Hi, I'd like a remote control spider for the toy range: a big black widow that a child of six or so can send across the living room to scare people. It should look velvety black all over, with glowing eyes and eight legs that visibly move as it runs, and no works on show from above. We expect to sell 50,000 a year. It's a cheap product, so cost matters a lot. The handset is already settled, a stock 27 MHz one that sends the TX-2B code, so you only design the spider.

It has to fit a space of 350 x 350 mm and 100 mm high, and weigh less than 500 g ready to run. On a hard floor it should do at least 0.3 m/s, go forwards and backwards, and turn on the spot. It should answer the handset from 8 m and stop when the signal goes. Run it at 6 V from household cells that parents can buy anywhere, with at least an hour of driving from a set.

Children will be rough with it. Assume a hand leaning on its back with 70 N, and 4 N at any knee or foot when they lift it by a leg or shove a foot aside. If someone holds a leg while it's driving, nothing may break and no finger may get hurt. The batteries must only be reachable with a tool, that job must leave no small part loose to lose, and a cell put in backwards must do no harm.

# The design

**What the brief asks of the machine**

The hard cases are 70 N on the back, 4 N at the end of a long leg, and a leg held while the motors run. At the 500 g limit the toy weighs 4.9 N. If rolling resistance is a tenth of that, each of two driven wheels needs about 0.25 N.

**Running, steering and moving the legs**

1. *Wheels carry it and the legs only wave.* A real walker would need lift at each foot and legs stiff enough to carry the toy. Stiff legs are also the ones that snap or hurt a finger. So two driven wheels sit under the head and a caster under the abdomen. The front and rear feet hang about 5 mm above the floor, and the middle feet higher.

2. *One motor per wheel.* A single motor is cheaper but cannot spin the toy on the spot. Two 130-size motors can.

3. *36:1 in three stages.* Spur stages of 10:30, 10:30 and 10:40 bring 9,000 rpm down to 250 rpm. On 30 mm tyres that is 0.39 m/s. Two stages (12:1) would give 1.2 m/s and beat the legs at 12.5 Hz.
   - Torque available at a wheel: 1 mN·m x 36 x 0.7 = 25 mN·m rated, and 90 mN·m at stall.
   - Torque needed: 0.25 N x 15 mm = 4 mN·m, plus about 1 mN·m for the legs.
   - With half of 4.9 N on one tyre and a friction of 1, it slips at 37 mN·m, so the motor does not stall against a wall.
   - The last mesh carries 90 / 10 = 9 N at stall. That is about 23 MPa in a 2.6 mm wide acetal tooth of module 0.5, with a form factor of 0.3.

4. *Both trains share one case.* The wheels' inner faces are only 26 mm apart, because the leg drive needs the flanks. A 25 mm motor and its gears do not fit end to end there. Each motor therefore lies crosswise above the wheel axis, one ahead of it and one behind. The price is a track of only 32 mm.

5. *The wheels work the legs.* A separate leg motor would add cost and a third output. Instead, an eccentric on each wheel, 1.2 mm off centre, moves a slider by 2.4 mm at 4 Hz. Four rockers per side have pins in its slots.
   - The middle legs have 8.4 mm arms and swing 8 degrees each way, about 16 mm at the foot.
   - Slanted slots swing the front legs 6 degrees and the rear legs 4 degrees, with the rear legs opposed to the others.

**Legs that give way**

6. *Soft PVC legs instead of a clutch.* Each leg is hollow, with 1.5 mm walls, in two glued halves; solid, it is too thick to mould. I estimate that a foot gives 8 to 12 mm per newton.
   - With a middle foot held, the drive bends it by up to 33 mm, which takes about 4 N. At the rocker's pin that is 4 x 114 / 8.4 = 54 N; I design for 60 N.
   - A front foot pushed aside with 4 N puts up to 73 N on its pin, because the slot is slanted. On a 3.6 mm acetal pin with a 1.65 mm lever, that is 26 MPa.

7. *3 mm wheel shafts.* The eccentric overhangs the 2.8 mm wheel seat by 7.4 mm: 60 x 7.4 / 2.16 = 206 MPa. A 2 mm shaft would see 565 MPa and bend.

8. *Legs plug in from outside.* A 7.2 mm eight-sided tenon snaps into the rocker with a barb. Lifting by a front foot gives 4 N x 120 mm / 52 mm³ = 9 MPa at the tenon. At a modulus of 250 MPa that is under 4% strain, which soft PVC recovers from.

**Body, batteries and caster**

9. *The seam lies low, at 26 mm.* The legs leave through openings under it, so the upper shell lifts off without disturbing the leg drive. Shell and chassis are ABS with a 2 mm skin, flocked black.

10. *Four AA cells in one layer.* They give 6 V. AAA cells are lighter, but at up to 0.7 A they would struggle to last an hour. Two layers would raise the weight and the board above it. The cells lie in the abdomen, with their centre between wheels and caster, which keeps the tail down.

11. *The door carries the caster.* Floor loads push the door up against its ledge, not against its screw. The screw stays captive in the door. Each plus contact lies 0.55 mm behind a guard, so the flat end of a reversed cell cannot touch it.

**Radio and wiring**

12. One 45 x 35 mm board above the battery box carries the receiver, an RX-2B decoder that matches the handset, and a dual H-bridge. Eight diodes between decoder and bridge let each arrow drive both wheels. With forward and a turn pressed together, the inner wheel stops and the toy swings round it. The decoder drops all outputs when the code stops. The aerial runs round the roof of the battery box. Motor and eye leads pass through the waist. Battery, motor and eye plugs are of three sizes, so none fits another kind of socket. The eye leads have slack for lifting the shell.

**Making 50,000 a year**

- Shell, chassis, door, gearbox and retainers: injection-moulded ABS. The shell needs one slide, for the eye holes.
- Legs and feelers: moulded PVC; the leg halves are glued before flocking.
- Gears, wheels, sliders, rockers and caster: moulded acetal, which runs well on pins and posts. The rockers need a slide for the leg socket. Their outer ends are primed and flocked, with hub, tail and socket masked.
- Tyres: pressed rubber.
- Wheel shafts, caster stem and roller pin: headed from C10C wire, with rolled knurls.
- Contacts: stamped from 0.4 mm steel and nickel plated, with coiled springs soldered on.
- Bought: motors, their capacitors, switch, LEDs, cells, gear pins, ribbon, insert, door screw and 19 equal tapping screws.

**Assembly and service**

1. Press the pinions and output gears on their shafts, load each face of the gearbox and screw on its cover, then press on the wheels.
2. Fit contacts, ribbon, insert and switch to the chassis, and the caster to the door.
3. Lay in sliders and rockers, then screw down the retainers and the gearbox.
4. Mount the board and plug in the battery and motor leads.
5. With the eyes glued into the upper shell, lay in the feelers, plug in the eyes and close the shell with five screws from below.
6. Snap in the legs, load the cells and fit the door.

A leg comes out again when its barb is pressed back through the rocker's window.

**Check against the brief**

- Space: met. About 311 x 297 x 85 mm with the legs at their widest, in 350 x 350 x 100 mm.
- Mass under 500 g: met by estimate, 380 to 430 g; to be weighed.
- 0.3 m/s: met by calculation, 0.39 m/s at 6 V and rated load. With the cells down to 4.8 V, the 0.2 mN·m needed leaves 12,500 x 4.8 / 6 - 700 = 9,300 rpm, or 0.41 m/s.
- Both directions and turning on the spot: to be tested with the handset. The two motors allow it, but an arrow usually keys only one output of this decoder, which would drive one wheel. The eight diodes therefore lead each output to both wheels. If this handset's arrows key two outputs at once, four of the diodes are left out, and each wheel has its own channel.
- Velvety all over, with no works on show: to be tested. At the leg roots the ends of the rockers stand out of the body, and plain black acetal would show there. These ends are flocked too, over a primer that holds on acetal; that adds a step and needs a rub test.
- Glowing eyes and moving legs: met. Play takes an estimated 13% of the middle legs' swing and 30% of the rear legs', whose feet still move about 12 mm.
- 8 m range: to be tested. Stop on lost signal: expected of the decoder; to be tested.
- 6 V: met. One hour: about 1.5 Ah / 0.7 A = 2 h; to be tested.
- 70 N on the back: to be tested. With the caster turned forwards it takes 65 N, and a stem with a 2 mm seat would see about 380 MPa at its step, close to yield. The seat is therefore 2.5 mm, for 380 x (2 / 2.5)³ = 195 MPa, below a 3 mm journal with a bearing to match.
- 4 N at knee or foot: to be tested. Pins and tenons hold by calculation, but posts, retainers and barbs still have to be worked out and need a pull test, at 4.2 N if the toy weighs 430 g.
- Held leg: to be tested. Pins and shafts stand one held foot by calculation, but two held on one side add up at the eccentric, to 108 x 7.4 / 2.16 = 370 MPa in the wheel shaft, close to yield. A leg gripped at its root hardly bends, and the stalling motor then pushes with 90 / 1.2 = 75 N or more, above my 60 N. That peak has to be worked out, and the wheel shafts thickened, with bearings to match, or a slipping link added to suit.
- Fingers: missed at the knees and at the leg roots; the rest is to be tested. The right third and rear knees close to 4.7 mm, or 2.8 mm with all play, and pinch with an estimated few newtons. On the left, the roots of the same two legs close from 12 to about 4 mm, and pinch harder because the legs hardly bend there. The third and rear legs must be set further apart, so that neither knees nor roots ever close below 12 mm, the rod with which toy standards check finger room; pivots and headings have to be worked out, and may cost swing.
- Tool-only door, captive screw and reversed cell: met.
- Cost: not costed. Parts, moulds and flocking have to be priced at 50,000 a year, and the buyer has still to be asked for a target.

Trade-offs I accept: the narrow track and lack of trim let it wander at full speed, so the child steers. The 4.5 mm belly gap suits hard floors only. The two motor plugs can be swapped; the floor test shows it.

The model that follows still lacks the wider gaps between third and rear legs. They hold up its release, and so does the load from a held leg.

design.py (build123d, millimetres) builds the pieces and their assembly, and ends with product, the parts list, where each made piece names the folder of its shop programs. Its other words: bodies: what moves as one, the first standing still; joins: how the copies of a body hold; joints: a tree, each at 0 in the pose drawn; flexible: thin and springy; loops: pins that close a linkage; couples: gears, screws, belts and cables; rolls: how it runs on the floor; cables: drawn only; order: each copy with the way it comes from, and how far; show: about six seconds of the product at work; along: threaded on before the wire is fixed; yearly: how many are made in a year; spec: the ratings, loads, sizes and flows of such a product; drives: what moves each axis. Part 1 of 2:

FILE: design.py
"""Radio-controlled black widow: two driven wheels under the head, a caster in the battery door, and eight legs rocked from the wheels."""
import functools
import math
from collections import namedtuple

from build123d import *


# x is forward, and the origin lies on the floor under the middle of the wheel axis
SIDES = (1, -1)  # left, right
DRAFT, LEAD_IN = 0.6, 0.3
SKIN_FILLET, WALL_FILLET, CASE_FILLET, RIB_FILLET = 1, 0.8, 0.7, 0.5  # inside corners have half of their wall as radius

# Skin, flock included; the pile is only a finish on smooth mouldings
SEAM = 26
BELLY = 4.5
WALL, FLOOR_BLEND = 2, 15
RIM_DRAFT = 2
Lobe = namedtuple("Lobe", "x length width height plan crown keel egg lean")  # half sizes at the seam; plan, crown and keel: 2 is an ellipse, more is fuller
ABDOMEN = Lobe(-66, 53.5, 48, 58.5, 2, 2.3, 2.8, 0.21, -0.07)
HEAD = Lobe(2.5, 46, 35, 29.5, 2.2, 2, 4, 0, -0.06)
SPINNERET_X, SPINNERET_LENGTH, SPINNERET_D, SPINNERET_TIP_D = -115, 11, 24, 5
LIP_H, LIP_OUT, LIP_IN, LIP_PLAY = 1.5, 1.07, 1.98, 0.15
EYE_X, EYE_Y, EYE_Z, EYE_HOLE = 40, 6.5, 36, 3.1

# Legs: each is bent in one plane; the heading counts from the nose, and corners are (reach from the pivot, height above the floor)
ROOT_Z = 16.5
Leg = namedtuple("Leg", "pivot heading mouth hip knee crest ankle tip")
FRONT = Leg((27.5, 22), 2.5, 15, 21, (35, 77), (74, 69), (118, 56), (135, 9))
SECOND = Leg((7, 30), 83, 11.5, 22, (39, 74), (62, 75), (98, 71), (114, 22))
THIRD = Leg((-7.5, 30), 102.5, 11.5, 18, (32, 79), (67, 80), (98, 74), (115, 35))
REAR = Leg((-29.5, 25.5), 161, 15, 22, (29, 78), (76, 78), (115, 70), (120, 9))
LEGS = {"front": FRONT, "second": SECOND, "third": THIRD, "rear": REAR}
LEG_RADII = (6.5, 6.1, 5.5, 5, 3.8)  # hip, knee, crest, ankle, tip
LEG_BENDS = (7.2, 10, 90, 13)
ROOT_R = 5.8
# The legs are the drive's spring link: held, pinching a finger or landed on, they bend aside and spring back
LEG_WALL = 1.5  # two hollow halves: solid, a leg is too thick to mould
TENON_W, TENON_CORNER, TENON_BORE, TENON_LENGTH, TENON_LAP, TENON_FIT, TENON_FILLET, TENON_POINT = 7.2, 1.2, 3.2, 7, 2.5, 0.06, 0.5, 0.8
CATCH_W, CATCH_H, CATCH_AT = 3.2, 0.45, 3.8  # the barb under a tenon
DOWEL_D, DOWEL_H, DOWEL_PLAY, DOWEL_BOSS = 1.4, 2, 0.28, 3.8
DOWEL_SPOTS, DOWEL_DEPTHS = ((1, 0.3), (1, 0.75), (3, 0.5), (4, 0.25)), (5.5, 5.3, 4.3, 3.75)  # which straight and how far along it

# Feelers: corners are (reach, height above the seam)
FEELER_AT, FEELER_HEADING = (46, 13), 22
FEELER_PATH = ((0.3, 0), (2.5, 0), (15, 7), (28, 2.5), (45, -8))
FEELER_RADII, FEELER_BENDS = (4, 4, 4, 3.9, 3.5), (5, 14, 25)
NECK, NECK_LENGTH, COLLAR, COLLAR_T = 5.2, 2.9, 8.2, 1.5
GROOVE_W = 2.6  # cores the feeler from below

# Leg drive
THROW = 1.2
POST_D, PAD_D, HUB_D, HUB_PLAY, HUB_LOW, HUB_TOP = 4.5, 6, 8, 0.1, 11.8, 22.5
MIDDLE_ARM, END_ARM, END_TAIL_TURN, TAIL_W, TAIL_T, TAIL_PIN_D, TAIL_PIN_H = 8.4, 15, 8, (6.8, 4.2), 3, 3.6, 2.8
BARREL_NECK, SOCKET_DEPTH = 3, 7.3
MIDDLE_CANT, MIDDLE_SKEW, END_CANT = 13, 5.5, 4  # the sockets lean and turn the legs
COXA_CORNER, COXA_OFFSET, COXA_R, COXA_CORE_W = 10, 20, 5, 3.4
END_SWING = {"front": 6, "rear": -4}  # the rear legs swing against the others, as far as the third legs and the abdomen leave room
SLIDER_X, SLIDER_Y, SLIDER_Z, SLIDER_SPLIT, SLOT_MOUTH = 20, (19.5, 23.1), (10, 16), 13, 3
SHELF_Y, SHELF_Z, SLOT_FLOOR, SLOT_PLAY, SLOT_SPARE, SLOT_WALL, YOKE_WALL = 25.4, 12, 13.4, 0.15, 0.4, 1.2, 1.1  # the play is at a pin's tip; its draft leaves 0.1 at the root
GUIDE_HALF, GUIDE_X, GUIDE_T, GUIDE_PLAY = 16, (16, 19), 1.2, 0.1
INNER_BUTTRESS, OUTER_BUTTRESS = 3, 2.4  # behind the guides, which take the side thrust of the slanted slots
CRANK_D, CRANK_LENGTH, CRANK_FILLET = 3.8, 2.7, 0.4  # the fillet ends short of the yoke
RETAINER_Z, RETAINER_T, RETAINER_W, RETAINER_EDGE = 22.7, 2, 8, 22.1
RETAINER_SCREWS = ((32, 14), (-32, 16))
SILL_Z, SHUT_OFF, BELLY_GAP_X, WHEEL_SLOT_X = 10.2, 3, 8.5, 14.3
WINDOWS = (((15.5, 22), (15.5, 44), (-40, 44), (-34, 20)), ((20.5, 19), (34, 17), (43, 34), (20.5, 44)))

# Gearbox, in its own plane: x along the body, y up from the wheel axis, z outward
AXLE_Z = 15
MODULE, PRESSURE, SHIFT, BACKLASH, CENTRE_PLAY = 0.5, 20, 0.3, 0.04, 0.1
PINION_TEETH, WHEEL_TEETH, OUTPUT_TEETH = 10, 30, 40
RATIO = (WHEEL_TEETH / PINION_TEETH) ** 2 * OUTPUT_TEETH / PINION_TEETH
STAGE = MODULE * (PINION_TEETH + WHEEL_TEETH) / 2 + CENTRE_PLAY
LAST_STAGE = MODULE * (PINION_TEETH + OUTPUT_TEETH) / 2 + CENTRE_PLAY
SECOND_ANGLE, FIRST_ANGLE, MOTOR_ANGLE = 10, 108, 55
GEAR_W, GEAR_PINION_W, MOTOR_PINION_W, OUTPUT_W, OUTPUT_HUB = 2.2, 3, 3.2, 2.7, 5.9
OUTPUT_AT, SECOND_AT, FIRST_AT, MOTOR_PINION_AT, MOTOR_FACE, END_FLOAT = 2.4, 2.5, 5.2, 7.2, 5, 0.2
CASE_HALF, CASE_WALL, WEB_HALF, COVER_T, GEAR_ROOM, CASE_DRAFT = 10.8, 1.3, 0.8, 1.5, 0.5, 1
CASE_SCREWS = ((0, 21), (22, 8), (-22, 8))
FOOT_X, FOOT_T, FOOT_W, FOOT_SPAN, GUSSET_W, TIE_W = 29.5, 2.5, 6.4, (21.5, 32.3), 2.4, 2.4
SHAFT_D, RUN_BORE, PRESS_BORE, SHAFT_LENGTH = 2, 2.1, 1.94, 17.4  # every press bore goes on a straight knurl, which is drawn plain
JOURNAL_D, JOURNAL_BORE, JOURNAL_PRESS = 3, 3.1, 2.94  # the caster's stem; its knurled end is stepped down, and passes the bearing
STEM_SEAT_D, STEM_PRESS = 2.5, 2.44  # that knurled end
AXLE_D, AXLE_BORE, AXLE_PRESS, AXLE_BOSS_D = 3, 3.1, 2.94, 5.6  # the wheel shafts, which also carry the eccentrics outside their bearings
WHEEL_SEAT_D, WHEEL_PRESS = 2.8, 2.74  # a wheel's knurl passes the bearing too
GEAR_PIN_AT, GEAR_PIN_LENGTH, GEAR_PIN_SEAT, PIN_BOSS_D = -0.5, 12, 1.98, 4
WHEEL_Y, WHEEL_W, RIM_D, BEAD, TYRE_STRETCH = 13, 6, 25, 0.6, 0.3
MOTOR_PINION_TIP, MOTOR_BOSS_PLAY, CUP_H, LUG_W, LUG_T, LUG_REACH = 6.1, 0.15, 4, 7, 1.2, 1.7  # the pinion is topped to pass the hole for the motor's boss
CAN_CORNER = 1  # the drawn can's edges
MOTOR_D, MOTOR_FLATS, MOTOR_CAN, MOTOR_CAP, MOTOR_TAB, MOTOR_TAB_X, MOTOR_BOSS_D, MOTOR_BOSS_H, MOTOR_SHAFT = 20.1, 15.1, 20, 5, 3, 6.6, 6.1, 1.6, 9  # 130 size

# Battery box for four IEC LR6 cells, side by side
CELL_D, CELL_LENGTH, CELL_PITCH, CELL_Z = 14.3, 50.3, 15.7, 30
CELL_Y = [(k - 1.5) * CELL_PITCH for k in range(4)]
PLATE_T, PLATE_EDGE, PLATE_LOW, BARB, DIMPLE_D, DIMPLE_H = 0.4, 5.2, 25, 0.2, 1.8, 1.1
SPRING_D, SPRING_WIRE, SPRING_COILS, SPRING_FREE, SPRING_FITTED = 5, 0.5, 3.5, 7.4, 4.6
BAY_FRONT, BAY_HALF, BAY_ROOF, BAY_WALL = -45.5, 31.5, 37.7, 1.6
BAY_REAR = BAY_FRONT - CELL_LENGTH - SPRING_FITTED - 2 * PLATE_T - DIMPLE_H
PLATE_SLOT, PLATE_SEAT, GUARD_AT, GUARD_WINDOW = 0.8, 5, 2.05, 6.2  # only a plus pip reaches through its guard, so a reversed cell stays open
RIB_T, RIB_LENGTH, TAB_TOP, TAB_W = 1, 12, 43.8, 3.6
RIBBON_X, RIBBON_W, RIBBON_T, RIBBON_TAIL = -66, 10, 0.2, 30
LEDGE_Z, DOOR_X, DOOR_HALF, DOOR_GAP, DOOR_SCREW_X, TONGUE_HALF = 16.6, (BAY_REAR - 2, BAY_FRONT + 3.2), BAY_HALF + 2, 0.2, -108.5, 4.5
BOX_SLOPE = (LEDGE_Z + 0.5, LEDGE_Z + 4)
DOOR_TAB_Y, DOOR_TAB_W, DOOR_TAB_LENGTH, DOOR_TAB_T, DOOR_SWING = 9, 7, 2.2, 1.6, 7  # the pocket's rear walls lean by the swing, and lead the door in
SWITCH_AT, SWITCH_Z, SWITCH_SIZE, LEVER_SIZE, SWITCH_TRAVEL, SWITCH_PITCH, SWITCH_GRIP = (-75, -39), 14, (12.7, 6.9, 8), (4, 3, 4), 4, 4.7, 3
HOOK_W, HOOK_T, HOOK_CATCH, SWITCH_PLAY = 4.4, 1.5, 0.6, 0.1
INSERT_D, INSERT_LENGTH, DOOR_SCREW_LENGTH, WAIST_D, WAIST_LENGTH = 3.5, 4, 10, 1.8, 6.4
KEEPER_T, PARKING_LENGTH = 1.4, 4  # out of the insert, the door screw's thread lies free behind the door's keeper
DOOR_SCREW_Z = LEDGE_Z - PARKING_LENGTH - KEEPER_T

# Caster
CASTER_X, TRAIL, ROLLER_D, ROLLER_W, CHEEK_T, CHEEK_GAP, ROLLER_PIN_LENGTH = -84, 8, 12, 4, 1.6, 4.8, 8.2
CROWN_Z, CROWN_TOP, STEM_LOW, STEM_STEP, WELL_D, STEM_BOSS_H, STEM_HEAD_D, STEM_HEAD_H = 12.6, 14.6, 10, 13.2, 30, 9.6, 4.3, 0.9
SWIVEL_D, THRUST_D, CROWN_X, WELL_ROOF, PIN_HEAD_D, PIN_HEAD_H = 5.5, 4.3, (-10.8, 2.8), 2.4, 3.4, 0.8

# Screws and board
SCREW_D, SCREW_LENGTH, SCREW_HEAD_D, PILOT, CLEARANCE, BOSS_D = 2.5, 10, 4.8, 2, 2.8, 5
TOWER_BORE, TOWER_D, TOWER_FLOOR = 5.6, 8.4, 1.6
TOWERS = ((38, 0, 31), *((x, side * 39, 35) for x in (-60, -90) for side in SIDES))
BOARD_AT, BOARD_SIZE, BOARD_HOLES, BOARD_CORNER = (-71, 0, 49), (45, 35, 1.2), ((-18.5, 13.5), (18.5, -13.5)), 2
Series = namedtuple("Series", "pitch height")  # of a two-pole JST socket, with its plug in
XH, PH, ZH = Series(2.5, 9.8), Series(2, 8), Series(1.5, 5.6)  # one each for battery, motors and eyes, so that no lead fits a socket of another kind
PLUGS = {"battery": (9, -13.9, 180, XH), "left motor": (18.5, -3, 90, PH), "right motor": (18.5, 7, 90, PH), "eyes": (11, 13.5, 180, ZH)}  # x, y, turn, series
AERIAL_PAD, BOARD_HOLE_D = (-19.5, -13.5), 2.7


def polar(length, angle, start=(0, 0)):
    return start[0] + length * math.cos(math.radians(angle)), start[1] + length * math.sin(math.radians(angle))


def lean(height, draft=DRAFT):
    return abs(height) * math.tan(math.radians(draft))


SECOND_XY = polar(LAST_STAGE, SECOND_ANGLE)
FIRST_XY = polar(STAGE, FIRST_ANGLE, SECOND_XY)
MOTOR_XY = polar(STAGE, MOTOR_ANGLE, FIRST_XY)


def rod(x, y, z0, z1, d):
    return Solid.make_cylinder(d / 2, abs(z1 - z0), Plane((x, y, min(z0, z1))))


def post(x, y, z0, z1, d, draft=DRAFT):
    """A drafted round that is d across at z1 and wider toward z0."""
    return Solid.make_cone(d / 2 + lean(z1 - z0, draft), d / 2, abs(z1 - z0), Plane((x, y, z0), x_dir=(1, 0, 0), z_dir=(0, 0, z1 - z0)))


def peg(x, y, z0, z1, d):
    """A drafted post whose tip at z1 has a lead-in."""
    body = post(x, y, z0, z1, d)
    return body.chamfer(LEAD_IN, None, [body.edges().filter_by(GeomType.CIRCLE).sort_by(SortBy.RADIUS)[0]])


def countersink(x, y, mouth, way, d):
    """The lead-in of a bore that runs from its mouth along z by way."""
    return Solid.make_cone(d / 2 + LEAD_IN, d / 2 - 0.1, LEAD_IN + 0.1, Plane((x, y, mouth), x_dir=(1, 0, 0), z_dir=(0, 0, way)))


def pilot(x, y, mouth, end):
    """A drafted hole for a tapping screw, of the pilot's size halfway along the screw."""
    return post(x, y, mouth, end, PILOT - 2 * lean(abs(end - mouth) - SCREW_LENGTH / 2))


def prism(corners, z0, z1, draft=0):
    """A polygon that has these corners at z1 and is wider toward z0."""
    points, wide = [Vector(*c) for c in corners], []
    hand = math.copysign(1, sum(a.cross(b).Z for a, b in zip(points, points[1:] + points[:1])))
    for before, corner, after in zip(points[-1:] + points, points, points[1:] + points[:1]):
        a, b = (way.normalized().cross(Vector(0, 0, hand)) for way in (corner - before, after - corner))
        wide.append(corner + (a + b) * (lean(z1 - z0, draft) / (1 + a.dot(b))))
    return Solid.make_loft([Wire.make_polygon([(p.X, p.Y, z) for p in ring]) for ring, z in ((wide, z0), (points, z1))], ruled=True)


def slab(x0, x1, y0, y1, z0, z1, draft=0):
    return prism([(x0, y0), (x1, y0), (x1, y1), (x0, y1)], z0, z1, draft)


def united(*solids):
    return solids[0].fuse(*solids[1:])


def corners_of(shape, hand):
    """The sharp edges of a solid: its inside corners (hand -1) or its outside corners (hand 1)."""
    sides = {}
    for face in shape.faces():
        for edge in face.edges():
            sides.setdefault(edge, []).append((face.normal_at(edge @ 0.5), edge % 0.5))
    return ShapeList(edge for edge, ((a, way), *other) in sides.items() for b, _ in other if a.get_angle(b) > 20 and hand * a.cross(b).dot(way) > 0)


def upright(edge):
    return abs((edge % 0.5).Z) > 0.95


def below(edges, z):
    return [edge for edge in edges if (edge @ 0.5).Z < z]


def at_level(shape, z):
    return [edge for edge in shape.edges() if all(abs((edge @ t).Z - z) < 0.001 for t in (0, 0.5))]


def eased(shape, z, radius):
    """With the edges of its face at that level rounded."""
    return shape.fillet(radius, at_level(shape, z))


def softened(shape, radius):
    """With its upright edges rounded."""
    return shape.fillet(radius, shape.edges().filter_by(upright))


def rib(x0, x1, y0, y1, z0, z1):
    return softened(slab(x0, x1, y0, y1, z0, z1, DRAFT), 0.4 * RIB_T)


def footed(x, y, z0, z1, d, radius, draft=DRAFT):
    """A post with a fillet into the level face at z0."""
    both = united(post(x, y, z0, z1, d, draft), rod(x, y, z0, z0 - math.copysign(0.5, z1 - z0), d + 2 * lean(z1 - z0, draft) + 2 * radius + 0.2))
    return both.fillet(radius, corners_of(both, -1))


def flipped(corners, side):
    return [(x, side * y) for x, y in corners]


def bend_points(corners, bends):
    """For each inner corner: where its bend starts and ends, its centre, and its angle, positive to the left."""
    points = [Vector(*c) for c in corners]
    for before, corner, after, radius in zip(points, points[1:], points[2:], bends):
        come, go = (corner - before).normalized(), (after - corner).normalized()
        angle = math.atan2(come.cross(go).Z, come.dot(go))
        start = corner - come * radius * math.tan(abs(angle) / 2)
        yield start, corner + go * (corner - start).length, start + Vector(-come.Y, come.X) * math.copysign(radius, angle), math.degrees(angle)


def limb(corners, radii, bends, round_tip=True):
    """A round, tapering limb bent in the XY plane: cones between the corners, and a bend at each."""
    turns, parts = list(bend_points(corners, bends)), []
    starts, ends = [Vector(*corners[0])] + [t[1] for t in turns], [t[0] for t in turns] + [Vector(*corners[-1])]
    for k, (start, end) in enumerate(zip(starts, ends)):
        way, length = (end - start).normalized(), (end - start).length
        across = Plane(start, x_dir=(-way.Y, way.X, 0), z_dir=way)
        parts.append(Solid.make_cylinder(radii[k], length, across) if radii[k] == radii[k + 1] else Solid.make_cone(radii[k], radii[k + 1], length, across))
        if k < len(turns):
            ring = Face(Wire.make_circle(radii[k + 1], across.offset(length)))
            parts.append(Solid.revolve(ring, abs(turns[k][3]), Axis(turns[k][2], (0, 0, turns[k][3]))))
        elif round_tip:
            parts.append(Solid.make_sphere(radii[-1], across.offset(length), angle1=0))
    return united(*parts)


# ---- Skin

def lobe_outline(lobe, inset, z, size=1.0):
    points, steps = [], 24
    for k in range(steps):
        turn = 2 * math.pi * k / steps + (math.pi if lobe is HEAD else 0)
        c, s = math.cos(turn), math.sin(turn)
        full = size * (abs(c) ** lobe.plan + abs(s) ** lobe.plan) ** (-1 / lobe.plan)
        points.append((lobe.x + (lobe.length - inset) * full * c + lobe.lean * max(z - SEAM, 0), (lobe.width * (1 - lobe.egg * c) - inset) * full * s, z))
    return Wire([Edge.make_spline(points, periodic=True, parameters=list(range(steps + 1)))])


def lobe_half(lobe, inset, way):
    """The dome (way 1) or the dish (way -1) of a lobe, lofted through level outlines from the seam to its small flat crown or its flat belly."""
    height, power, last = (lobe.height - inset, lobe.crown, 0.07) if way > 0 else (SEAM - BELLY - inset, lobe.keel, 0.5)
    fine = [(size := 1 - (1 - last) * (k / 600) ** 3, height * ((1 - size**power) / (1 - last**power)) ** (1 / power)) for k in range(601)]
    run, rows = [0.0], 12
    for (s0, h0), (s1, h1) in zip(fine, fine[1:]):
        run.append(run[-1] + math.hypot((s1 - s0) * lobe.width, h1 - h0))
    picks = [fine[min(range(len(run)), key=lambda i: abs(run[i] - run[-1] * k / rows))] for k in range(rows + 1)]
    half = Solid.make_loft([lobe_outline(lobe, inset, SEAM + way * h, size * (1 - lean(h, RIM_DRAFT) / lobe.width)) for size, h in picks])
    return eased(half, BELLY + WALL, FLOOR_BLEND) if (lobe, inset, way) == (ABDOMEN, WALL, -1) else half


def spinneret(inset):
    length, taper = SPINNERET_LENGTH - inset, (SPINNERET_D - SPINNERET_TIP_D) / 2 / SPINNERET_LENGTH
    base = SPINNERET_D / 2 - inset * math.hypot(1, taper)
    cone = Solid.make_cone(base, base - taper * length, length, Plane((SPINNERET_X, 0, SEAM), x_dir=(0, 1, 0), z_dir=(-1, 0, 0)))
    return cone if inset else cone.fillet(3, [cone.edges().filter_by(GeomType.CIRCLE).sort_by(Axis.X)[0]])


@functools.cache
def skin(inset, way):
    """The body above (way 1) or below (way -1) the seam, smaller all round by inset."""
    return united(lobe_half(ABDOMEN, inset, way), lobe_half(HEAD, inset, way), spinneret(inset) & slab(-150, 0, -30, 30, SEAM, SEAM + way * 30))


def seam_plan(inset, z0, z1):
    return united(*(Solid.extrude(Face(lobe_outline(lobe, inset, z0)), (0, 0, z1 - z0)) for lobe in (ABDOMEN, HEAD)))


def feeler_place(side):
    return Pos(FEELER_AT[0], side * FEELER_AT[1], SEAM) * Rot(0, 0, side * FEELER_HEADING)


def feeler_notches():
    half = NECK / 2 + 0.05
    return [feeler_place(side) * slab(-5, 3, -half, half, -half, half) for side in SIDES]


def eye_holes(reach=12):
    return [Solid.make_cylinder(EYE_HOLE / 2, reach, Plane((EYE_X, side * EYE_Y, EYE_Z), z_dir=(1, 0, 0))) for side in SIDES]


def roots(shape, way):
    """The inside corners where bosses, ribs and walls stand on the inner skin."""
    inner = skin(WALL, way).shell()
    return [edge for edge in corners_of(shape, -1) if (edge @ 0.5).X > SPINNERET_X and inner.distance_to(edge @ 0.5) < 0.01]


def tower(x, y, z0, z1, d):
    """A screw's post, with its seam toward the flank."""
    return post(x, y, z0, z1, d).rotate(Axis((x, y, 0), (0, 0, 1)), math.copysign(90, y))


def dome(inset):
    """The upper skin, with the crease of its waist rounded."""
    body = skin(inset, 1)
    return body.fillet(SKIN_FILLET + inset, [edge for edge in corners_of(body, -1) if (edge @ 0.5).X > ABDOMEN.x])


@functools.cache
def make_upper_shell():
    top = SEAM + ABDOMEN.height
    with BuildPart() as shell:
        add(dome(0))
        add(dome(WALL), mode=Mode.SUBTRACT)
        add([tower(x, y, top, z, BOSS_D) & skin(WALL / 2, 1) for x, y, z in TOWERS])
        fillet(roots(shell.part, 1), WALL_FILLET)
        add([slab(EYE_X, 50, side * EYE_Y - 2.5, side * EYE_Y + 2.5, 50, EYE_Z - 2.6, DRAFT) & skin(WALL / 2, 1) for side in SIDES])  # seats of the eyes
        add(seam_plan(LIP_OUT - LIP_PLAY, SEAM - 1, SEAM + LIP_H + 0.1), mode=Mode.SUBTRACT)  # rebate for the lip
        add([pilot(x, y, z, z + (14 if x < 0 else SCREW_LENGTH - 1)) for x, y, z in TOWERS], mode=Mode.SUBTRACT)
        add([Pos(-1, 0, 0) * hole for hole in eye_holes()] + feeler_notches(), mode=Mode.SUBTRACT)
    return shell.part


def door_plan(grow, swing=0):
    """The door's outline at the ledge: a plate with a tongue for its screw. Its rear edges lie further back by swing."""
    rear, front, tip = DOOR_X[0] - grow - swing, DOOR_X[1] + grow, DOOR_SCREW_X - TONGUE_HALF - grow - swing
    half = [(front, DOOR_HALF + grow), (rear, DOOR_HALF + grow), (rear, TONGUE_HALF + grow), (tip, TONGUE_HALF + grow)]
    return half + flipped(half, -1)[::-1]


def door_pocket(grow):
    ledge = LEDGE_Z + grow
    rings = [Wire.make_polygon([(x, y, z) for x, y in plan]) for plan, z in ((door_plan(grow + lean(ledge), lean(ledge, DOOR_SWING)), 0), (door_plan(grow), ledge))]
    return eased(softened(Solid.make_loft(rings, ruled=True), SKIN_FILLET + grow), ledge, WALL_FILLET + grow)


def bay_shape(grow, top=BAY_ROOF):
    """The bay up to that level, larger by grow."""
    out = grow + lean(BAY_ROOF - top)
    return softened(slab(BAY_REAR - out, BAY_FRONT + out, -BAY_HALF - out, BAY_HALF + out, 0, top + grow, DRAFT), SKIN_FILLET + grow)


def battery_box():
    """The outside of the bay and of the door's pocket; a slope leads from the one to the other."""
    def ring(rear, front, half, z):
        plan = Face(Wire.make_polygon([(rear, -half, z), (front, -half, z), (front, half, z), (rear, half, z)]))
        return plan.fillet_2d(SKIN_FILLET + BAY_WALL, plan.vertices()).outer_wire()

    (knee, foot), roof = BOX_SLOPE, BAY_ROOF + BAY_WALL
    pocket = [ring(DOOR_X[0] - out - lean(knee - z, DOOR_SWING), DOOR_X[1] + out, DOOR_HALF + out, z) for z, out in ((0, BAY_WALL + lean(LEDGE_Z)), (knee, BAY_WALL))]
    bay = [ring(BAY_REAR - out, BAY_FRONT + out, BAY_HALF + out, z) for z, out in ((foot, BAY_WALL + lean(roof - foot)), (roof, BAY_WALL))]
    box = Solid.make_loft(pocket + bay, ruled=True)
    return box.fillet(WALL_FILLET + BAY_WALL, [edge for z in (knee, foot, roof) for edge in at_level(box, z)])


def switch_recess(grow):
    (x, y), (length, width, _) = SWITCH_AT, SWITCH_SIZE
    return slab(x - length / 2 - grow, x + length / 2 + grow, y - width / 2 - grow, y + width / 2 + grow, 0, SWITCH_Z - BAY_WALL + grow, DRAFT)


def switch_window():
    """For the lever; the steel that stands in it forms the undersides of the switch's hooks."""
    (x, y), (length, width, height) = SWITCH_AT, SWITCH_SIZE
    face, half, levels = length / 2 + SWITCH_PLAY, HOOK_W / 2 + 0.1, (SWITCH_Z - BAY_WALL - 1, SWITCH_Z + height + 0.05)
    return slab(x - face, x + face, y - width, y + width, *levels, DRAFT) & slab(x - length, x + length, y - half, y + half, *levels, SHUT_OFF)


def switch_hook(end):
    (x, y), (length, _, height) = SWITCH_AT, SWITCH_SIZE
    face, top, half = length / 2 + SWITCH_PLAY, SWITCH_Z + height + 0.05, HOOK_W / 2
    rings = [Wire.make_polygon([(x + end * along, y + across, z) for along, across in ((tip, -half), (face + HOOK_T, -half), (face + HOOK_T, half), (tip, half))])
             for tip, z in ((face - SWITCH_PLAY - HOOK_CATCH, top), (face + 0.4, top + 2))]
    arm = slab(x + end * face, x + end * (face + HOOK_T), y - HOOK_W, y + HOOK_W, SWITCH_Z - 0.5, top, DRAFT)
    return united(arm & slab(x - length, x + length, y - half - 0.2, y + half + 0.2, SWITCH_Z - 0.5, top, SHUT_OFF), Solid.make_loft(rings, ruled=True))


def leg_windows():
    return [prism(flipped(window, side), SEAM + 5, SILL_Z, SHUT_OFF) for window in WINDOWS for side in SIDES]


def belly_opening():
    """Slots for the wheels, joined by the opening under the gearbox."""
    half = [(BELLY_GAP_X, 0), (BELLY_GAP_X, WHEEL_Y - 1), (WHEEL_SLOT_X, WHEEL_Y - 1), (WHEEL_SLOT_X, WHEEL_Y + WHEEL_W + 1)]
    half += [(-x, y) for x, y in half[::-1]]
    return prism(half[1:-1] + flipped(half[1:-1], -1)[::-1], SLIDER_Z[0], 0, SHUT_OFF)


def tab_windows():
    return [slab(DOOR_X[1] - 1, DOOR_X[1] + 3, y - DOOR_TAB_W / 2 - 0.3, y + DOOR_TAB_W / 2 + 0.3, BOX_SLOPE[1] + 1, LEDGE_Z - DOOR_TAB_T - 0.05, SHUT_OFF) for y in (DOOR_TAB_Y, -DOOR_TAB_Y)]


# The cells lie in series, each with its minus end on a spring
INTO_BAY = {BAY_FRONT: -1, BAY_REAR: 1}
MINUS_ENDS = [(BAY_REAR if k % 2 else BAY_FRONT, y) for k, y in enumerate(CELL_Y)]
BRIDGES = ((BAY_REAR, -CELL_PITCH), (BAY_FRONT, 0), (BAY_REAR, CELL_PITCH))
TERMINALS = (CELL_Y[0], CELL_Y[-1])  # on the front wall: minus, plus
BRIDGE_HALF = CELL_PITCH / 2 + PLATE_EDGE


def plate_slot(wall, y, half):
    """Wide at its mouth, and as thin as the plate over its seat under the roof."""
    way, thin, deep = INTO_BAY[wall], PLATE_T + 0.05, BAY_ROOF - PLATE_LOW + 2
    rings = [Wire.make_polygon([(wall + way * x, y + side * (half + lean(depth)), BAY_ROOF - depth) for x, side in ((-lean(depth), -1), (out, -1), (out, 1), (-lean(depth), 1))])
             for depth, out in ((0, thin), (PLATE_SEAT, thin + lean(PLATE_SEAT)), (deep, PLATE_SLOT + lean(deep)))]
    return Solid.make_loft(rings, ruled=True)


def cell_room():
    """The upper part of the bay, between two false walls that guard the contacts; ribs on these part the cells."""
    low = PLATE_LOW - 1
    with BuildPart() as room:
        add(eased(softened(slab(BAY_REAR + GUARD_AT, BAY_FRONT - GUARD_AT, -BAY_HALF, BAY_HALF, low, BAY_ROOF, DRAFT), SKIN_FILLET), BAY_ROOF, WALL_FILLET))
        add([rib(wall, wall + way * RIB_LENGTH, k * CELL_PITCH - RIB_T / 2, k * CELL_PITCH + RIB_T / 2, BAY_ROOF + 0.5, low) for wall, way in INTO_BAY.items() for k in (-1, 0, 1)], mode=Mode.SUBTRACT)
        fillet([edge for edge in corners_of(room.part, 1) if (edge @ 0.5).Z > PLATE_LOW], RIB_FILLET)
    return room.part


def contact_ways():
    """Behind each guard the slots of the plates, and in it a window for each cell's end. A slot grips only its plate's edges."""
    slots = [plate_slot(wall, y, BRIDGE_HALF) for wall, y in BRIDGES] + [plate_slot(BAY_FRONT, y, PLATE_EDGE) for y in TERMINALS]
    reliefs = [slab(wall, wall + INTO_BAY[wall] * PLATE_SLOT, y - CELL_PITCH / 2, y + CELL_PITCH / 2, PLATE_LOW - 2, BAY_ROOF, DRAFT) for wall, y in BRIDGES]
    windows = [slab(wall + way * PLATE_T / 2, wall + way * (GUARD_AT + 1), y - GUARD_WINDOW / 2, y + GUARD_WINDOW / 2, PLATE_LOW - 2, BAY_ROOF, DRAFT) for wall, way in INTO_BAY.items() for y in CELL_Y]
    return slots + reliefs + windows


def tab_slots():
    return [slab(BAY_FRONT - PLATE_SLOT, BAY_FRONT, y - TAB_W / 2 - 0.3, y + TAB_W / 2 + 0.3, BAY_ROOF - 1, BAY_ROOF + BAY_WALL) for y in TERMINALS]


INNER_BOSSES = [(x, side * y, RETAINER_Z) for x, y in RETAINER_SCREWS for side in SIDES] + [(side * FOOT_X, 0, AXLE_Z) for side in SIDES]
BOARD_BOSSES = [(BOARD_AT[0] + x, y) for x, y in BOARD_HOLES]
BOX_TOP, INSERT_FLOOR = BAY_ROOF + BAY_WALL, LEDGE_Z + INSERT_LENGTH + 1.2
GUIDE_INNER, GUIDE_OUTER, GUIDE_TOP = SLIDER_Y[0] - GUIDE_PLAY, SLIDER_Y[1] + GUIDE_PLAY, SHELF_Z - 0.3


def buttress(x, face, way, depth, top):
    """A rib square to a guide's face, which stands out behind the guide along y by way."""
    return rib(x - GUIDE_T / 2, x + GUIDE_T / 2, face + way * 0.1, face + way * (GUIDE_T + depth), 0, top)


def inner_bound():
    """What stands in the chassis ends in the middle of its wall."""
    return united(skin(WALL / 2, -1), slab(-110, 44, -44, 44, SEAM, 80), slab(-34, 32, -34, 34, SILL_Z - 0.3, SEAM + 1))


def chassis_tub():
    """The dish with its battery box, towers, bosses and guides, each with a fillet at its root."""
    bound, (head_tower, *towers) = inner_bound(), [tower(x, y, 0, z, TOWER_D) for x, y, z in TOWERS]
    blocks = [slab(SPINNERET_X - 3, BAY_REAR, -TONGUE_HALF - BAY_WALL, TONGUE_HALF + BAY_WALL, 0, LEDGE_Z + BAY_WALL, DRAFT), switch_recess(BAY_WALL)]  # over the door's tongue and the switch's lever
    with BuildPart() as tub:
        add(skin(0, -1))
        add(skin(WALL, -1), mode=Mode.SUBTRACT)
        add(united(battery_box(), *towers) & bound)
        fillet(roots(tub.part, -1), WALL_FILLET)
        add([boss & bound for boss in (head_tower, *(tower(x, y, 0, z, BOSS_D) for x, y, z in INNER_BOSSES))])
        fillet([edge for edge in roots(tub.part, -1) if (edge @ 0.5).X > DOOR_X[1] + 2 * BAY_WALL], RIB_FILLET)
        add([block & bound for block in blocks])
        fillet([edge for edge in corners_of(tub.part, -1) if any(block.distance_to(edge @ 0.5) < 0.01 for block in blocks)], RIB_FILLET)
        add(softened(slab(DOOR_SCREW_X - INSERT_D, BAY_REAR, -INSERT_D, INSERT_D, LEDGE_Z + 1, INSERT_FLOOR + BAY_WALL, DRAFT), INSERT_D - 0.5))
        add([footed(x, y, BOX_TOP, BOARD_AT[2], BOSS_D, WALL_FILLET) for x, y in BOARD_BOSSES])
        add(footed(BOARD_BOSSES[1][0], BOARD_BOSSES[0][1], BOX_TOP, BOARD_AT[2], BOSS_D / 2, WALL_FILLET))  # backs the board where the plugs go in
        add(leg_windows(), mode=Mode.SUBTRACT)
        for side in SIDES:  # guides of the slider
            guides = [rib(-GUIDE_HALF, GUIDE_HALF, side * GUIDE_OUTER, side * (GUIDE_OUTER + GUIDE_T), 0, GUIDE_TOP)]
            guides += [rib(end * GUIDE_X[0], end * GUIDE_X[1], side * GUIDE_INNER, side * (GUIDE_INNER - GUIDE_T), 0, SLIDER_SPLIT) for end in SIDES]
            guides += [buttress(end * sum(GUIDE_X) / 2, side * GUIDE_INNER, -side, INNER_BUTTRESS, SLIDER_SPLIT) for end in SIDES]
            add([guide & bound for guide in guides])
        fillet([edge for edge in roots(tub.part, -1) if abs((edge @ 0.5).X) < SLIDER_X], RIB_FILLET)
    return tub.part


@functools.cache
def make_chassis():
    (sx, sy), (length, width, _) = SWITCH_AT, SWITCH_SIZE
    with BuildPart() as inside:
        add([slab(sx - length / 2 + 1.5, sx + length / 2 - 1.5, sy + side * (width / 2 + SWITCH_PLAY), sy + side * (width / 2 + wall), SWITCH_Z, SWITCH_Z + SWITCH_GRIP, DRAFT) for side, wall in ((1, 3), (-1, 3.5))])
        add([switch_hook(end) for end in SIDES])
        for side in SIDES:
            for leg in LEGS.values():
                x, y = leg.pivot[0], side * leg.pivot[1]
                add([post(x, y, 0, HUB_LOW - 0.05, PAD_D), peg(x, y, HUB_LOW - 1, RETAINER_Z + RETAINER_T, POST_D)])
            for end in SIDES:  # runners of the slider, and the buttresses of its outer guide
                add(slab(end * (GUIDE_X[0] - 0.6), end * (GUIDE_X[0] + 1.4), side * (GUIDE_INNER - GUIDE_T / 2), side * (GUIDE_OUTER + GUIDE_T / 2), 0, SLIDER_Z[0] - 0.05, DRAFT))
                add(buttress(end * (GUIDE_HALF - GUIDE_T), side * GUIDE_OUTER, side, OUTER_BUTTRESS, GUIDE_TOP))
        add(inner_bound(), mode=Mode.INTERSECT)
    with BuildPart() as lip:
        add(seam_plan(LIP_OUT, SEAM, SEAM + LIP_H))
        add([seam_plan(LIP_IN, SEAM - 1, SEAM + 3), slab(-130, SPINNERET_X + 1, -14, 14, SEAM - 1, SEAM + 3), *leg_windows()], mode=Mode.SUBTRACT)
    with BuildPart() as shell:
        add([chassis_tub(), lip.part])
        add(feeler_notches(), mode=Mode.SUBTRACT)
        add(slab(sx - length / 2 - SWITCH_PLAY, sx + length / 2 + SWITCH_PLAY, sy - width / 2 - SWITCH_PLAY, sy + width / 2 + SWITCH_PLAY, SWITCH_Z + SWITCH_GRIP, SWITCH_Z, DRAFT), mode=Mode.SUBTRACT)  # the switch's seat
        add(inside.part)
        for side in SIDES:  # the rear posts stand on brackets over the waist
            x, y = REAR.pivot[0], side * REAR.pivot[1]
            add([rod(x, y, SILL_Z - 1.8, SILL_Z + 1.1, PAD_D + 0.8), slab(x - PAD_D / 2 - 0.4, x + PAD_D / 2 + 0.4, y, y - side * 7, SILL_Z - 1.8, SILL_Z + 1.1)])
        add([door_pocket(0), bay_shape(0, PLATE_LOW - 1), cell_room(), switch_recess(0), belly_opening()] + tab_windows(), mode=Mode.SUBTRACT)
        add(contact_ways() + tab_slots(), mode=Mode.SUBTRACT)
        for x, y, z in TOWERS:
            add([post(x, y, 0, z - TOWER_FLOOR, TOWER_BORE), rod(x, y, z - 3, z, CLEARANCE)], mode=Mode.SUBTRACT)
        add([pilot(x, y, z, 6.8 if z == AXLE_Z else 11) for x, y, z in INNER_BOSSES] + [pilot(x, y, BOARD_AT[2], BOX_TOP) for x, y in BOARD_BOSSES], mode=Mode.SUBTRACT)
        add(rod(DOOR_SCREW_X, 0, LEDGE_Z, INSERT_FLOOR, INSERT_D), mode=Mode.SUBTRACT)  # for an M2.5 heat-set insert
        add(switch_window(), mode=Mode.SUBTRACT)
    return shell.part


def caster_well(grow):
    roof = CROWN_TOP + 0.05 + grow
    return eased(post(CASTER_X, 0, 0, roof, WELL_D + 2 * grow, 1), roof, WALL_FILLET + grow)


@functools.cache
def make_battery_door():
    saddle, roof = CELL_Z - CELL_D / 2 - 0.15, CROWN_TOP + WELL_ROOF
    saddles = [rib(x - RIB_T / 2, x + RIB_T / 2, CELL_Y[0] - 3, CELL_Y[-1] + 3, 0, saddle) for x in (BAY_FRONT - 11, CASTER_X)]  # the cells lie on two ribs
    with BuildPart() as hollow:
        add(softened(slab(DOOR_X[0] + 2, DOOR_X[1] - 2, -DOOR_HALF + 2, DOOR_HALF - 2, LEDGE_Z + 1, 0, DRAFT), SKIN_FILLET))
        add(skin(WALL, -1), mode=Mode.INTERSECT)
        fillet(below(corners_of(hollow.part, 1), LEDGE_Z), WALL_FILLET)
    with BuildPart() as inside:
        add([post(CASTER_X, 0, CROWN_TOP, CROWN_TOP + STEM_BOSS_H, SWIVEL_D), saddles[1]])
        add(rib(CASTER_X - WELL_D / 2 + 2, CASTER_X + WELL_D / 2 - 4, -RIB_T / 2, RIB_T / 2, CROWN_TOP + 1, saddle - 1))  # braces the swivel's bearing
        fillet(corners_of(inside.part, -1).filter_by(upright), SKIN_FILLET)
        add(saddles[0])
        add(skin(WALL / 2, -1), mode=Mode.INTERSECT)
    with BuildPart() as door:
        add(eased(softened(prism(door_plan(-DOOR_GAP - lean(LEDGE_Z)), LEDGE_Z, 0, DRAFT), SKIN_FILLET), LEDGE_Z, WALL_FILLET))  # the rim clears the ledge's fillet
        add(skin(0, -1), mode=Mode.INTERSECT)
        add(hollow.part, mode=Mode.SUBTRACT)
        add(eased(post(CASTER_X, 0, 0, roof, WELL_D + 2 * BAY_WALL, 1), roof, WALL_FILLET + BAY_WALL) & skin(WALL / 2, -1))
        fillet(corners_of(door.part, -1), WALL_FILLET)
        add(inside.part)
        fillet(below(corners_of(door.part, -1), roof + 1), RIB_FILLET)
        add([slab(DOOR_X[1] - 1.5, DOOR_X[1] + DOOR_TAB_LENGTH, y - DOOR_TAB_W / 2, y + DOOR_TAB_W / 2, LEDGE_Z - DOOR_TAB_T, LEDGE_Z) for y in (DOOR_TAB_Y, -DOOR_TAB_Y)])
        add([caster_well(0), rod(CASTER_X, 0, 0, SEAM, JOURNAL_BORE), countersink(CASTER_X, 0, CROWN_TOP + STEM_BOSS_H, -1, JOURNAL_BORE)], mode=Mode.SUBTRACT)
        add([post(DOOR_SCREW_X, 0, 0, DOOR_SCREW_Z, TOWER_BORE), post(DOOR_SCREW_X, 0, LEDGE_Z + 1, DOOR_SCREW_Z + KEEPER_T, CLEARANCE)], mode=Mode.SUBTRACT)
        add(rod(DOOR_SCREW_X, 0, 0, LEDGE_Z, SCREW_D), mode=Mode.SUBTRACT)  # the keeper, tapped M2.5
    return door.part


# ---- Legs, drawn lying in the XY plane, and feelers

def leg_corners(leg):
    return [(leg.mouth, 0), (leg.hip, 0)] + [(reach, height - ROOT_Z) for reach, height in (leg.knee, leg.crest, leg.ankle, leg.tip)]


def tenon_outline(x, grow=0):
    """A square with cut corners, across the leg's root."""
    far = TENON_W / 2 + grow
    near = TENON_W / 2 - TENON_CORNER + grow * math.tan(math.pi / 8)
    return Wire.make_polygon([(x, y, z) for y, z in ((far, near), (near, far), (-near, far), (-far, near), (-far, -near), (-near, -far), (near, -far), (far, -near))])


def tenon(mouth, length, grow=0):
    """Pointed at its tip, and flared into the shoulder at the mouth."""
    rows = ((mouth - length, grow - TENON_POINT), (mouth - length + TENON_POINT, grow), (mouth - TENON_FILLET, grow), (mouth, grow + TENON_FILLET))
    return Solid.make_loft([tenon_outline(x, more) for x, more in rows], ruled=True)


@functools.cache
def leg_body(leg):
    corners, root = leg_corners(leg), ROOT_R if leg.mouth < FRONT.mouth else ROOT_R + 0.4
    hollow = limb(corners, [r - LEG_WALL for r in (root, *LEG_RADII)], LEG_BENDS).cut(slab(0, leg.mouth + TENON_LAP, -7, 7, -7, 7))
    under, back, tip = -TENON_W / 2, leg.mouth - CATCH_AT, leg.mouth - TENON_LENGTH + TENON_POINT
    with BuildPart() as whole:
        add([limb(corners, (root, *LEG_RADII), LEG_BENDS), tenon(leg.mouth, TENON_LENGTH)])
        add(prism([(back, under + 0.5), (tip, under + 0.5), (tip, under), (back - 0.5, under - CATCH_H), (back, under - CATCH_H)], -CATCH_W / 2, CATCH_W / 2))
        add([hollow, slab(tip + 0.5, leg.mouth + 0.5, -TENON_BORE / 2, TENON_BORE / 2, -TENON_BORE / 2, TENON_BORE / 2)], mode=Mode.SUBTRACT)
    return whole.part


def dowel_places(leg):
    corners = [Vector(*c) for c in leg_corners(leg)]
    return [tuple(corners[k] + (corners[k + 1] - corners[k]) * share)[:2] for k, share in DOWEL_SPOTS]


def leg_half(leg, way):
    """One half of a leg and of its tenon: way -1 carries the dowels, way 1 their seats."""
    places = dowel_places(leg)
    with BuildPart() as part:
        add(leg_body(leg))
        split(bisect_by=Plane.XY, keep=Keep.TOP if way > 0 else Keep.BOTTOM)
        add([post(x, y, way * depth, 0, DOWEL_BOSS) for (x, y), depth in zip(places, DOWEL_DEPTHS)])
        if way < 0:
            add([peg(x, y, 0, DOWEL_H, DOWEL_D) for x, y in places])
        else:
            add([rod(x, y, 0, DOWEL_H + 0.5, DOWEL_D + DOWEL_PLAY) for x, y in places], mode=Mode.SUBTRACT)
    return part.part


def make_front_leg():
    return leg_half(FRONT, -1)


def make_front_leg_cap():
    return leg_half(FRONT, 1)


def make_second_leg():
    return leg_half(SECOND, -1)


def make_second_leg_cap():
    return leg_half(SECOND, 1)


def make_third_leg():
    return leg_half(THIRD, -1)


def make_third_leg_cap():
    return leg_half(THIRD, 1)


def make_rear_leg():
    return leg_half(REAR, -1)


def make_rear_leg_cap():
    return leg_half(REAR, 1)


def make_feeler():
    """Drawn standing: x outward, z up."""
    def groove_section(reach, height, top):
        return Wire.make_polygon([(reach, side * (GROOVE_W / 2 + more), height + z) for side, more, z in ((1, 0, top), (-1, 0, top), (-1, 0.25, -7), (1, 0.25, -7))])

    rows = [(*FEELER_PATH[0], -4.4), (*FEELER_PATH[1], 1.5), (*FEELER_PATH[2], 0.8), (*FEELER_PATH[3], 1.3), (*FEELER_PATH[4], 1), (FEELER_PATH[4][0] + 1.5, FEELER_PATH[4][1], -4.4)]
    with BuildPart() as feeler:
        add(Rot(90, 0, 0) * limb(FEELER_PATH, FEELER_RADII, FEELER_BENDS))
        add(Solid.make_loft([groove_section(max(reach, 1.6), height, top) for reach, height, top in rows], ruled=True), mode=Mode.SUBTRACT)
        add(slab(-NECK_LENGTH, 1, -NECK / 2, NECK / 2, -NECK / 2, NECK / 2))
        add([slab(-NECK_LENGTH - COLLAR_T, -NECK_LENGTH, -COLLAR / 2, COLLAR / 2, 0, way * (COLLAR / 2 - 0.5), DRAFT) for way in SIDES])
    return feeler.part


# ---- Leg drive

def socket(mouth, offset, cant):
    """The tenon's seat."""
    return Pos(0, offset, 0) * Rot(cant, 0, 0) * tenon(mouth, SOCKET_DEPTH, -TENON_FIT / 2)


def catch_window(mouth, offset, cant):
    """The tenon's barb snaps into it, and is pressed back through it to change a leg."""
    middle, half = offset + (TENON_W + CATCH_H) / 2 * math.sin(math.radians(cant)), CATCH_W / 2 + 0.15
    return slab(mouth - TENON_LENGTH + TENON_POINT - 0.1, mouth - CATCH_AT + 0.05, middle - half, middle + half, -7, -2.5, 1)


def rocker(arm, tail_turn, limb_parts, pocket):
    """A hub on its post, the stem that holds the leg, and a tail whose pin runs in the slider. The origin is at the height of the leg's root."""
    pin = polar(-arm, tail_turn)
    with BuildPart() as part:
        add(limb_parts)
        add(post(0, 0, -ROOT_Z, HUB_LOW - ROOT_Z + 0.2, PAD_D + 1), mode=Mode.SUBTRACT)  # clears the post's pad
        add([post(0, 0, 0, z - ROOT_Z, HUB_D - 0.1, 1) for z in (HUB_LOW, HUB_TOP)])
        with BuildSketch():
            taper = math.degrees(math.asin((TAIL_W[0] - TAIL_W[1]) / 2 / arm))
            flanks = [[polar(width / 2, side * (90 + taper) + tail_turn, at) for width, at in zip(TAIL_W, ((0, 0), pin))] for side in SIDES]
            Polygon(*flanks[0], *flanks[1][::-1], align=None)
            with Locations(pin):
                Circle(TAIL_W[1] / 2)
        extrude(amount=TAIL_T)
        add(peg(*pin, 0, -TAIL_PIN_H, TAIL_PIN_D))
        add([post(0, 0, -ROOT_Z, RETAINER_Z + RETAINER_T - ROOT_Z, POST_D + HUB_PLAY), *pocket], mode=Mode.SUBTRACT)
    return part.part


def stem(radius, length):
    """A round that swells out of the hub along x."""
    return [Solid.make_cone(HUB_D / 2 - 0.2, radius, BARREL_NECK, Plane.YZ), Solid.make_cylinder(radius, length - BARREL_NECK, Plane.YZ.offset(BARREL_NECK))]


def make_middle_rocker():
    """One moulding for both sides, so that it leans and turns the left legs one way and the right legs the other."""
    return rocker(MIDDLE_ARM, -MIDDLE_SKEW, stem(ROOT_R, SECOND.mouth), [cut(SECOND.mouth, 0, MIDDLE_CANT) for cut in (socket, catch_window)])


def end_rocker(hand):
    """The coxa runs out of the body to a ball, where the socket turns along the leg. It is cored from below."""
    way = Vector(COXA_CORNER, hand * COXA_OFFSET)
    along, across = Rot(0, 0, math.degrees(math.atan2(way.Y, way.X))), Plane(way, x_dir=(0, 1, 0), z_dir=(1, 0, 0))
    coxa = [along * solid for solid in stem(COXA_R, way.length)] + [Solid.make_sphere(ROOT_R, across, angle2=0), Solid.make_cylinder(ROOT_R, FRONT.mouth - COXA_CORNER, across)]
    core = along * slab(HUB_D / 2 + 0.6, way.length - ROOT_R - 0.2, -COXA_CORE_W / 2, COXA_CORE_W / 2, -8, COXA_CORE_W / 2 + 0.5, 1)
    return rocker(END_ARM, -hand * END_TAIL_TURN, coxa, [cut(FRONT.mouth, way.Y, -hand * END_CANT) for cut in (socket, catch_window)] + [core])


def make_end_rocker_a():
    """Left front and right rear."""
    return end_rocker(1)


def make_end_rocker_b():
    """Right front and left rear."""
    with BuildPart() as part:
        add(mirror(make_end_rocker_a(), Plane.XZ, mode=Mode.PRIVATE))
    return part.part


def heading(name, stroke):
    """A leg's heading from the nose with its slider forward (stroke 1) or back (stroke -1)."""
    if name in END_SWING:
        return LEGS[name].heading + stroke * END_SWING[name]
    return math.degrees(math.acos(math.cos(math.radians(LEGS[name].heading)) - stroke * THROW / MIDDLE_ARM))


def tail_pin(name, stroke):
    arm, turn = (END_ARM, -math.copysign(END_TAIL_TURN, END_SWING[name])) if name in END_SWING else (MIDDLE_ARM, 0)
    return Vector(*polar(-arm, heading(name, stroke) + turn, LEGS[name].pivot))


def slot_line(name):
    """The middle, the direction and the length between centres of a pin's slot in the left slider."""
    ahead, back = (tail_pin(name, stroke) - Vector(stroke * THROW, 0) for stroke in SIDES)
    return (ahead + back) / 2, (ahead - back).normalized(), (ahead - back).length + SLOT_SPARE


def yoke_slot():
    half = (CRANK_D + SLOT_PLAY) / 2
    return slab(-half, half, SLIDER_Y[0] - 1, WHEEL_Y + WHEEL_W + CRANK_LENGTH + 0.4, HUB_TOP + 1, AXLE_Z - THROW - half - 0.2, DRAFT)

def slider(side):
    (y0, y1), (z0, z1), yoke = SLIDER_Y, SLIDER_Z, (CRANK_D + SLOT_PLAY) / 2
    with BuildPart() as part:
        add(slab(-SLIDER_X, SLIDER_X, y0, y1, z0, z1))
        add(slab(slot_line("third")[0].X, slot_line("second")[0].X, y0, SHELF_Y, SHELF_Z, z1))  # ties the yoke to the middle slots
        add(slab(-yoke - YOKE_WALL, yoke + YOKE_WALL, y0 + 0.15, y1 + 0.1, z1, HUB_TOP, DRAFT))
        for wall, floor, mode in ((SLOT_WALL, SHELF_Z, Mode.ADD), (0, SLOT_FLOOR, Mode.SUBTRACT)):
            with BuildSketch(Plane.XY.offset(floor)):
                for middle, way, length in map(slot_line, LEGS):
                    with Locations(middle):
                        SlotCenterToCenter(length, TAIL_PIN_D + SLOT_PLAY + 2 * wall, rotation=math.degrees(math.atan2(way.Y, way.X)))
            extrude(amount=z1 - floor, mode=mode)
        split(bisect_by=Plane.XZ.offset(-y0), keep=Keep.BOTTOM)
        for middle, way, length in map(slot_line, LEGS):  # each slot opens through the inner face
            end = middle - way * math.copysign(length / 2, way.Y)
            add(slab(end.X - SLOT_MOUTH / 2, end.X + SLOT_MOUTH / 2, y0 - 1, end.Y, SLOT_FLOOR, z1), mode=Mode.SUBTRACT)
        add(yoke_slot(), mode=Mode.SUBTRACT)
        chamfer(part.edges().group_by(Axis.Z)[-1].filter_by(Axis.Y).sort_by(Axis.X)[1:3], LEAD_IN)
        if side < 0:
            mirror(about=Plane.XZ, mode=Mode.REPLACE)
    return part.part


def make_left_slider():
    return slider(1)


def make_right_slider():
    return slider(-1)


def make_retainer():
    """A flat strip over the four posts and the back of the slider's yoke; it is turned over for the right side."""
    pivots, inner = [leg.pivot for leg in LEGS.values()], RETAINER_EDGE + RETAINER_W / 2
    line = [RETAINER_SCREWS[0], pivots[0], (17, inner), *pivots[1:], RETAINER_SCREWS[1]]
    with BuildPart() as strip:
        with BuildSketch():
            for a, b in [*zip(line, line[1:]), (line[2], (REAR.pivot[0] + RETAINER_W, inner))]:
                SlotCenterPoint(tuple((Vector(*a) + Vector(*b)) / 2), a, RETAINER_W)
            with Locations(*pivots):
                Circle(POST_D / 2 + 0.1, mode=Mode.SUBTRACT)
            with Locations(*RETAINER_SCREWS):
                Circle(CLEARANCE / 2, mode=Mode.SUBTRACT)
        extrude(amount=RETAINER_T)
    return strip.part


# ---- Gearbox

def tip_radius(teeth):
    return MODULE * (teeth / 2 + 1 + (SHIFT if teeth == PINION_TEETH else -SHIFT))


def gear_face(teeth, z=0):
    """Involute teeth, the first on +x; pinions are shifted out and wheels in."""
    shift, pressure = SHIFT if teeth == PINION_TEETH else -SHIFT, math.radians(PRESSURE)
    pitch, tip = MODULE * teeth / 2, tip_radius(teeth)
    base, root = pitch * math.cos(pressure), tip - 2.25 * MODULE
    involute = lambda angle: math.tan(angle) - angle
    thickness = MODULE * (math.pi / 2 + 2 * shift * math.tan(pressure)) - BACKLASH
    half = lambda r: math.degrees(thickness / 2 / pitch + involute(pressure) - involute(math.acos(min(base / r, 1))))
    low, edges = max(base, root), []
    for k in range(teeth):
        at = lambda r, hand, k=k: (*polar(r, 360 * k / teeth + hand * half(r)), z)
        for hand in SIDES:
            edges.append(Edge.make_three_point_arc(at(low, hand), at((low + tip) / 2, hand), at(tip, hand)))
            if root < low:
                edges.append(Edge.make_line(at(root, hand), at(low, hand)))
        edges += [Edge.make_line(at(tip, -1), at(tip, 1)), Edge.make_line(at(root, 1), at(root, -1, k + 1))]
    face = Face(Wire.combine(edges)[0])
    return face if face.normal_at().Z > 0 else -face


def make_motor_pinion():
    with BuildPart() as gear:
        extrude(gear_face(PINION_TEETH), MOTOR_PINION_W)
        tip, point = MOTOR_PINION_TIP / 2, MOTOR_PINION_W - 0.5  # the point leads the teeth into mesh
        add(turned((0, 0), (tip, 0), (tip, point), (tip - 0.5, MOTOR_PINION_W), (0, MOTOR_PINION_W)), mode=Mode.INTERSECT)
        Hole(PRESS_BORE / 2)
        add(countersink(0, 0, 0, 1, PRESS_BORE), mode=Mode.SUBTRACT)
    return gear.part


def make_compound_gear():
    with BuildPart() as gear:
        extrude(gear_face(PINION_TEETH), GEAR_PINION_W)
        extrude(gear_face(WHEEL_TEETH, GEAR_PINION_W), GEAR_W)
        Hole(RUN_BORE / 2)
        add(countersink(0, 0, 0, 1, RUN_BORE), mode=Mode.SUBTRACT)
    return gear.part


def make_output_gear():
    with BuildPart() as gear:
        extrude(gear_face(OUTPUT_TEETH), OUTPUT_W)
        add(post(0, 0, OUTPUT_W, OUTPUT_HUB, AXLE_BOSS_D))
        Hole(AXLE_PRESS / 2)
        add(countersink(0, 0, OUTPUT_HUB, -1, AXLE_PRESS), mode=Mode.SUBTRACT)
    return gear.part


def can_outline(grow, z):
    radius, half = MOTOR_D / 2 + grow, MOTOR_FLATS / 2 + grow
    x = math.sqrt(radius**2 - half**2)
    section = Face(Wire([Edge.make_line((x, half, z), (-x, half, z)), Edge.make_three_point_arc((-x, half, z), (-radius, 0, z), (-x, -half, z)),
                         Edge.make_line((-x, -half, z), (x, -half, z)), Edge.make_three_point_arc((x, -half, z), (radius, 0, z), (x, half, z))]))
    return section.fillet_2d(CAN_CORNER + grow, section.vertices()).outer_wire()


def can_shape(grow, z0, z1, draft=0):
    """The motor can's section, larger by grow at z1 and wider still toward z0."""
    return Solid.make_loft([can_outline(grow + lean(z1 - z0, draft), z0), can_outline(grow, z1)], ruled=True)


def motor_place(end=1):
    return Pos(end * MOTOR_XY[0], MOTOR_XY[1]) * Rot(0, 0, end * (MOTOR_ANGLE - 90))


def case_shape(grow, z0, z1, draft):
    """The outline round both gear trains, larger than their room by grow at z1 and wider still toward z0."""
    round_at = lambda x, y, d: post(x, y, z0, z1, d, draft)
    top = CASE_SCREWS[0][1] + (TIE_W if grow else -TIE_W) / 2  # a tie joins the upper screws' boss to both motor pockets
    lobes = [round_at(0, 0, 2 * (tip_radius(OUTPUT_TEETH) + GEAR_ROOM + grow)), slab(-9, 9, 10, top, z0, z1, draft)]
    lobes += [round_at(end * x, y, 2 * (tip_radius(WHEEL_TEETH) + GEAR_ROOM + grow)) for x, y in (FIRST_XY, SECOND_XY) for end in SIDES]
    if grow:
        lobes += [motor_place(end) * can_shape(0.1 + grow, z0, z1, draft) for end in SIDES] + [round_at(*CASE_SCREWS[0], BOSS_D)]
        for x, y in CASE_SCREWS[1:]:
            lobes += [round_at(x, y, BOSS_D + 0.4), slab(x, 0.75 * x, y - 2, y + 2.5, z0, z1, draft)]
    case = united(*lobes)
    return case.fillet(CASE_FILLET, corners_of(case, -1)) if grow else case


PINION_RELIEF = 2 * (tip_radius(PINION_TEETH) + GEAR_ROOM)  # the first gear's pinion reaches over the motor's pocket


def motor_pocket():
    """Its floor's fillet stops at the pinion's relief, where it would end in a feather edge."""
    pocket = motor_place() * can_shape(0.1, -CASE_HALF - 1, MOTOR_FACE, DRAFT)
    return united(eased(pocket, MOTOR_FACE, CASE_FILLET), pocket & post(*FIRST_XY, 0, MOTOR_FACE, PINION_RELIEF))


def gear_room():
    """The room of one train between the two motors' pockets, with all its corners rounded."""
    cans = [motor_place(end) * can_shape(0.1 + CASE_WALL, 0, CASE_HALF + 1.1, DRAFT) for end in SIDES]
    room = case_shape(0, CASE_HALF + 1, WEB_HALF, CASE_DRAFT).cut(*cans, post(*CASE_SCREWS[0], 0, CASE_HALF + 1.1, BOSS_D))
    room = room.fillet(CASE_FILLET, corners_of(room, 1).filter_by(upright))
    return eased(room.fillet(CASE_FILLET + CASE_WALL, corners_of(room, -1)), WEB_HALF, CASE_FILLET)


def foot_slot():
    """For the screw in a foot; it opens along the pull."""
    with BuildPart() as slot:
        with BuildSketch(Plane.XZ):
            with Locations((FOOT_X, FOOT_W / 2)):
                SlotCenterToCenter(FOOT_W, CLEARANCE - 0.2, rotation=90)
        extrude(amount=FOOT_T + 1, both=True)
    return slot.part
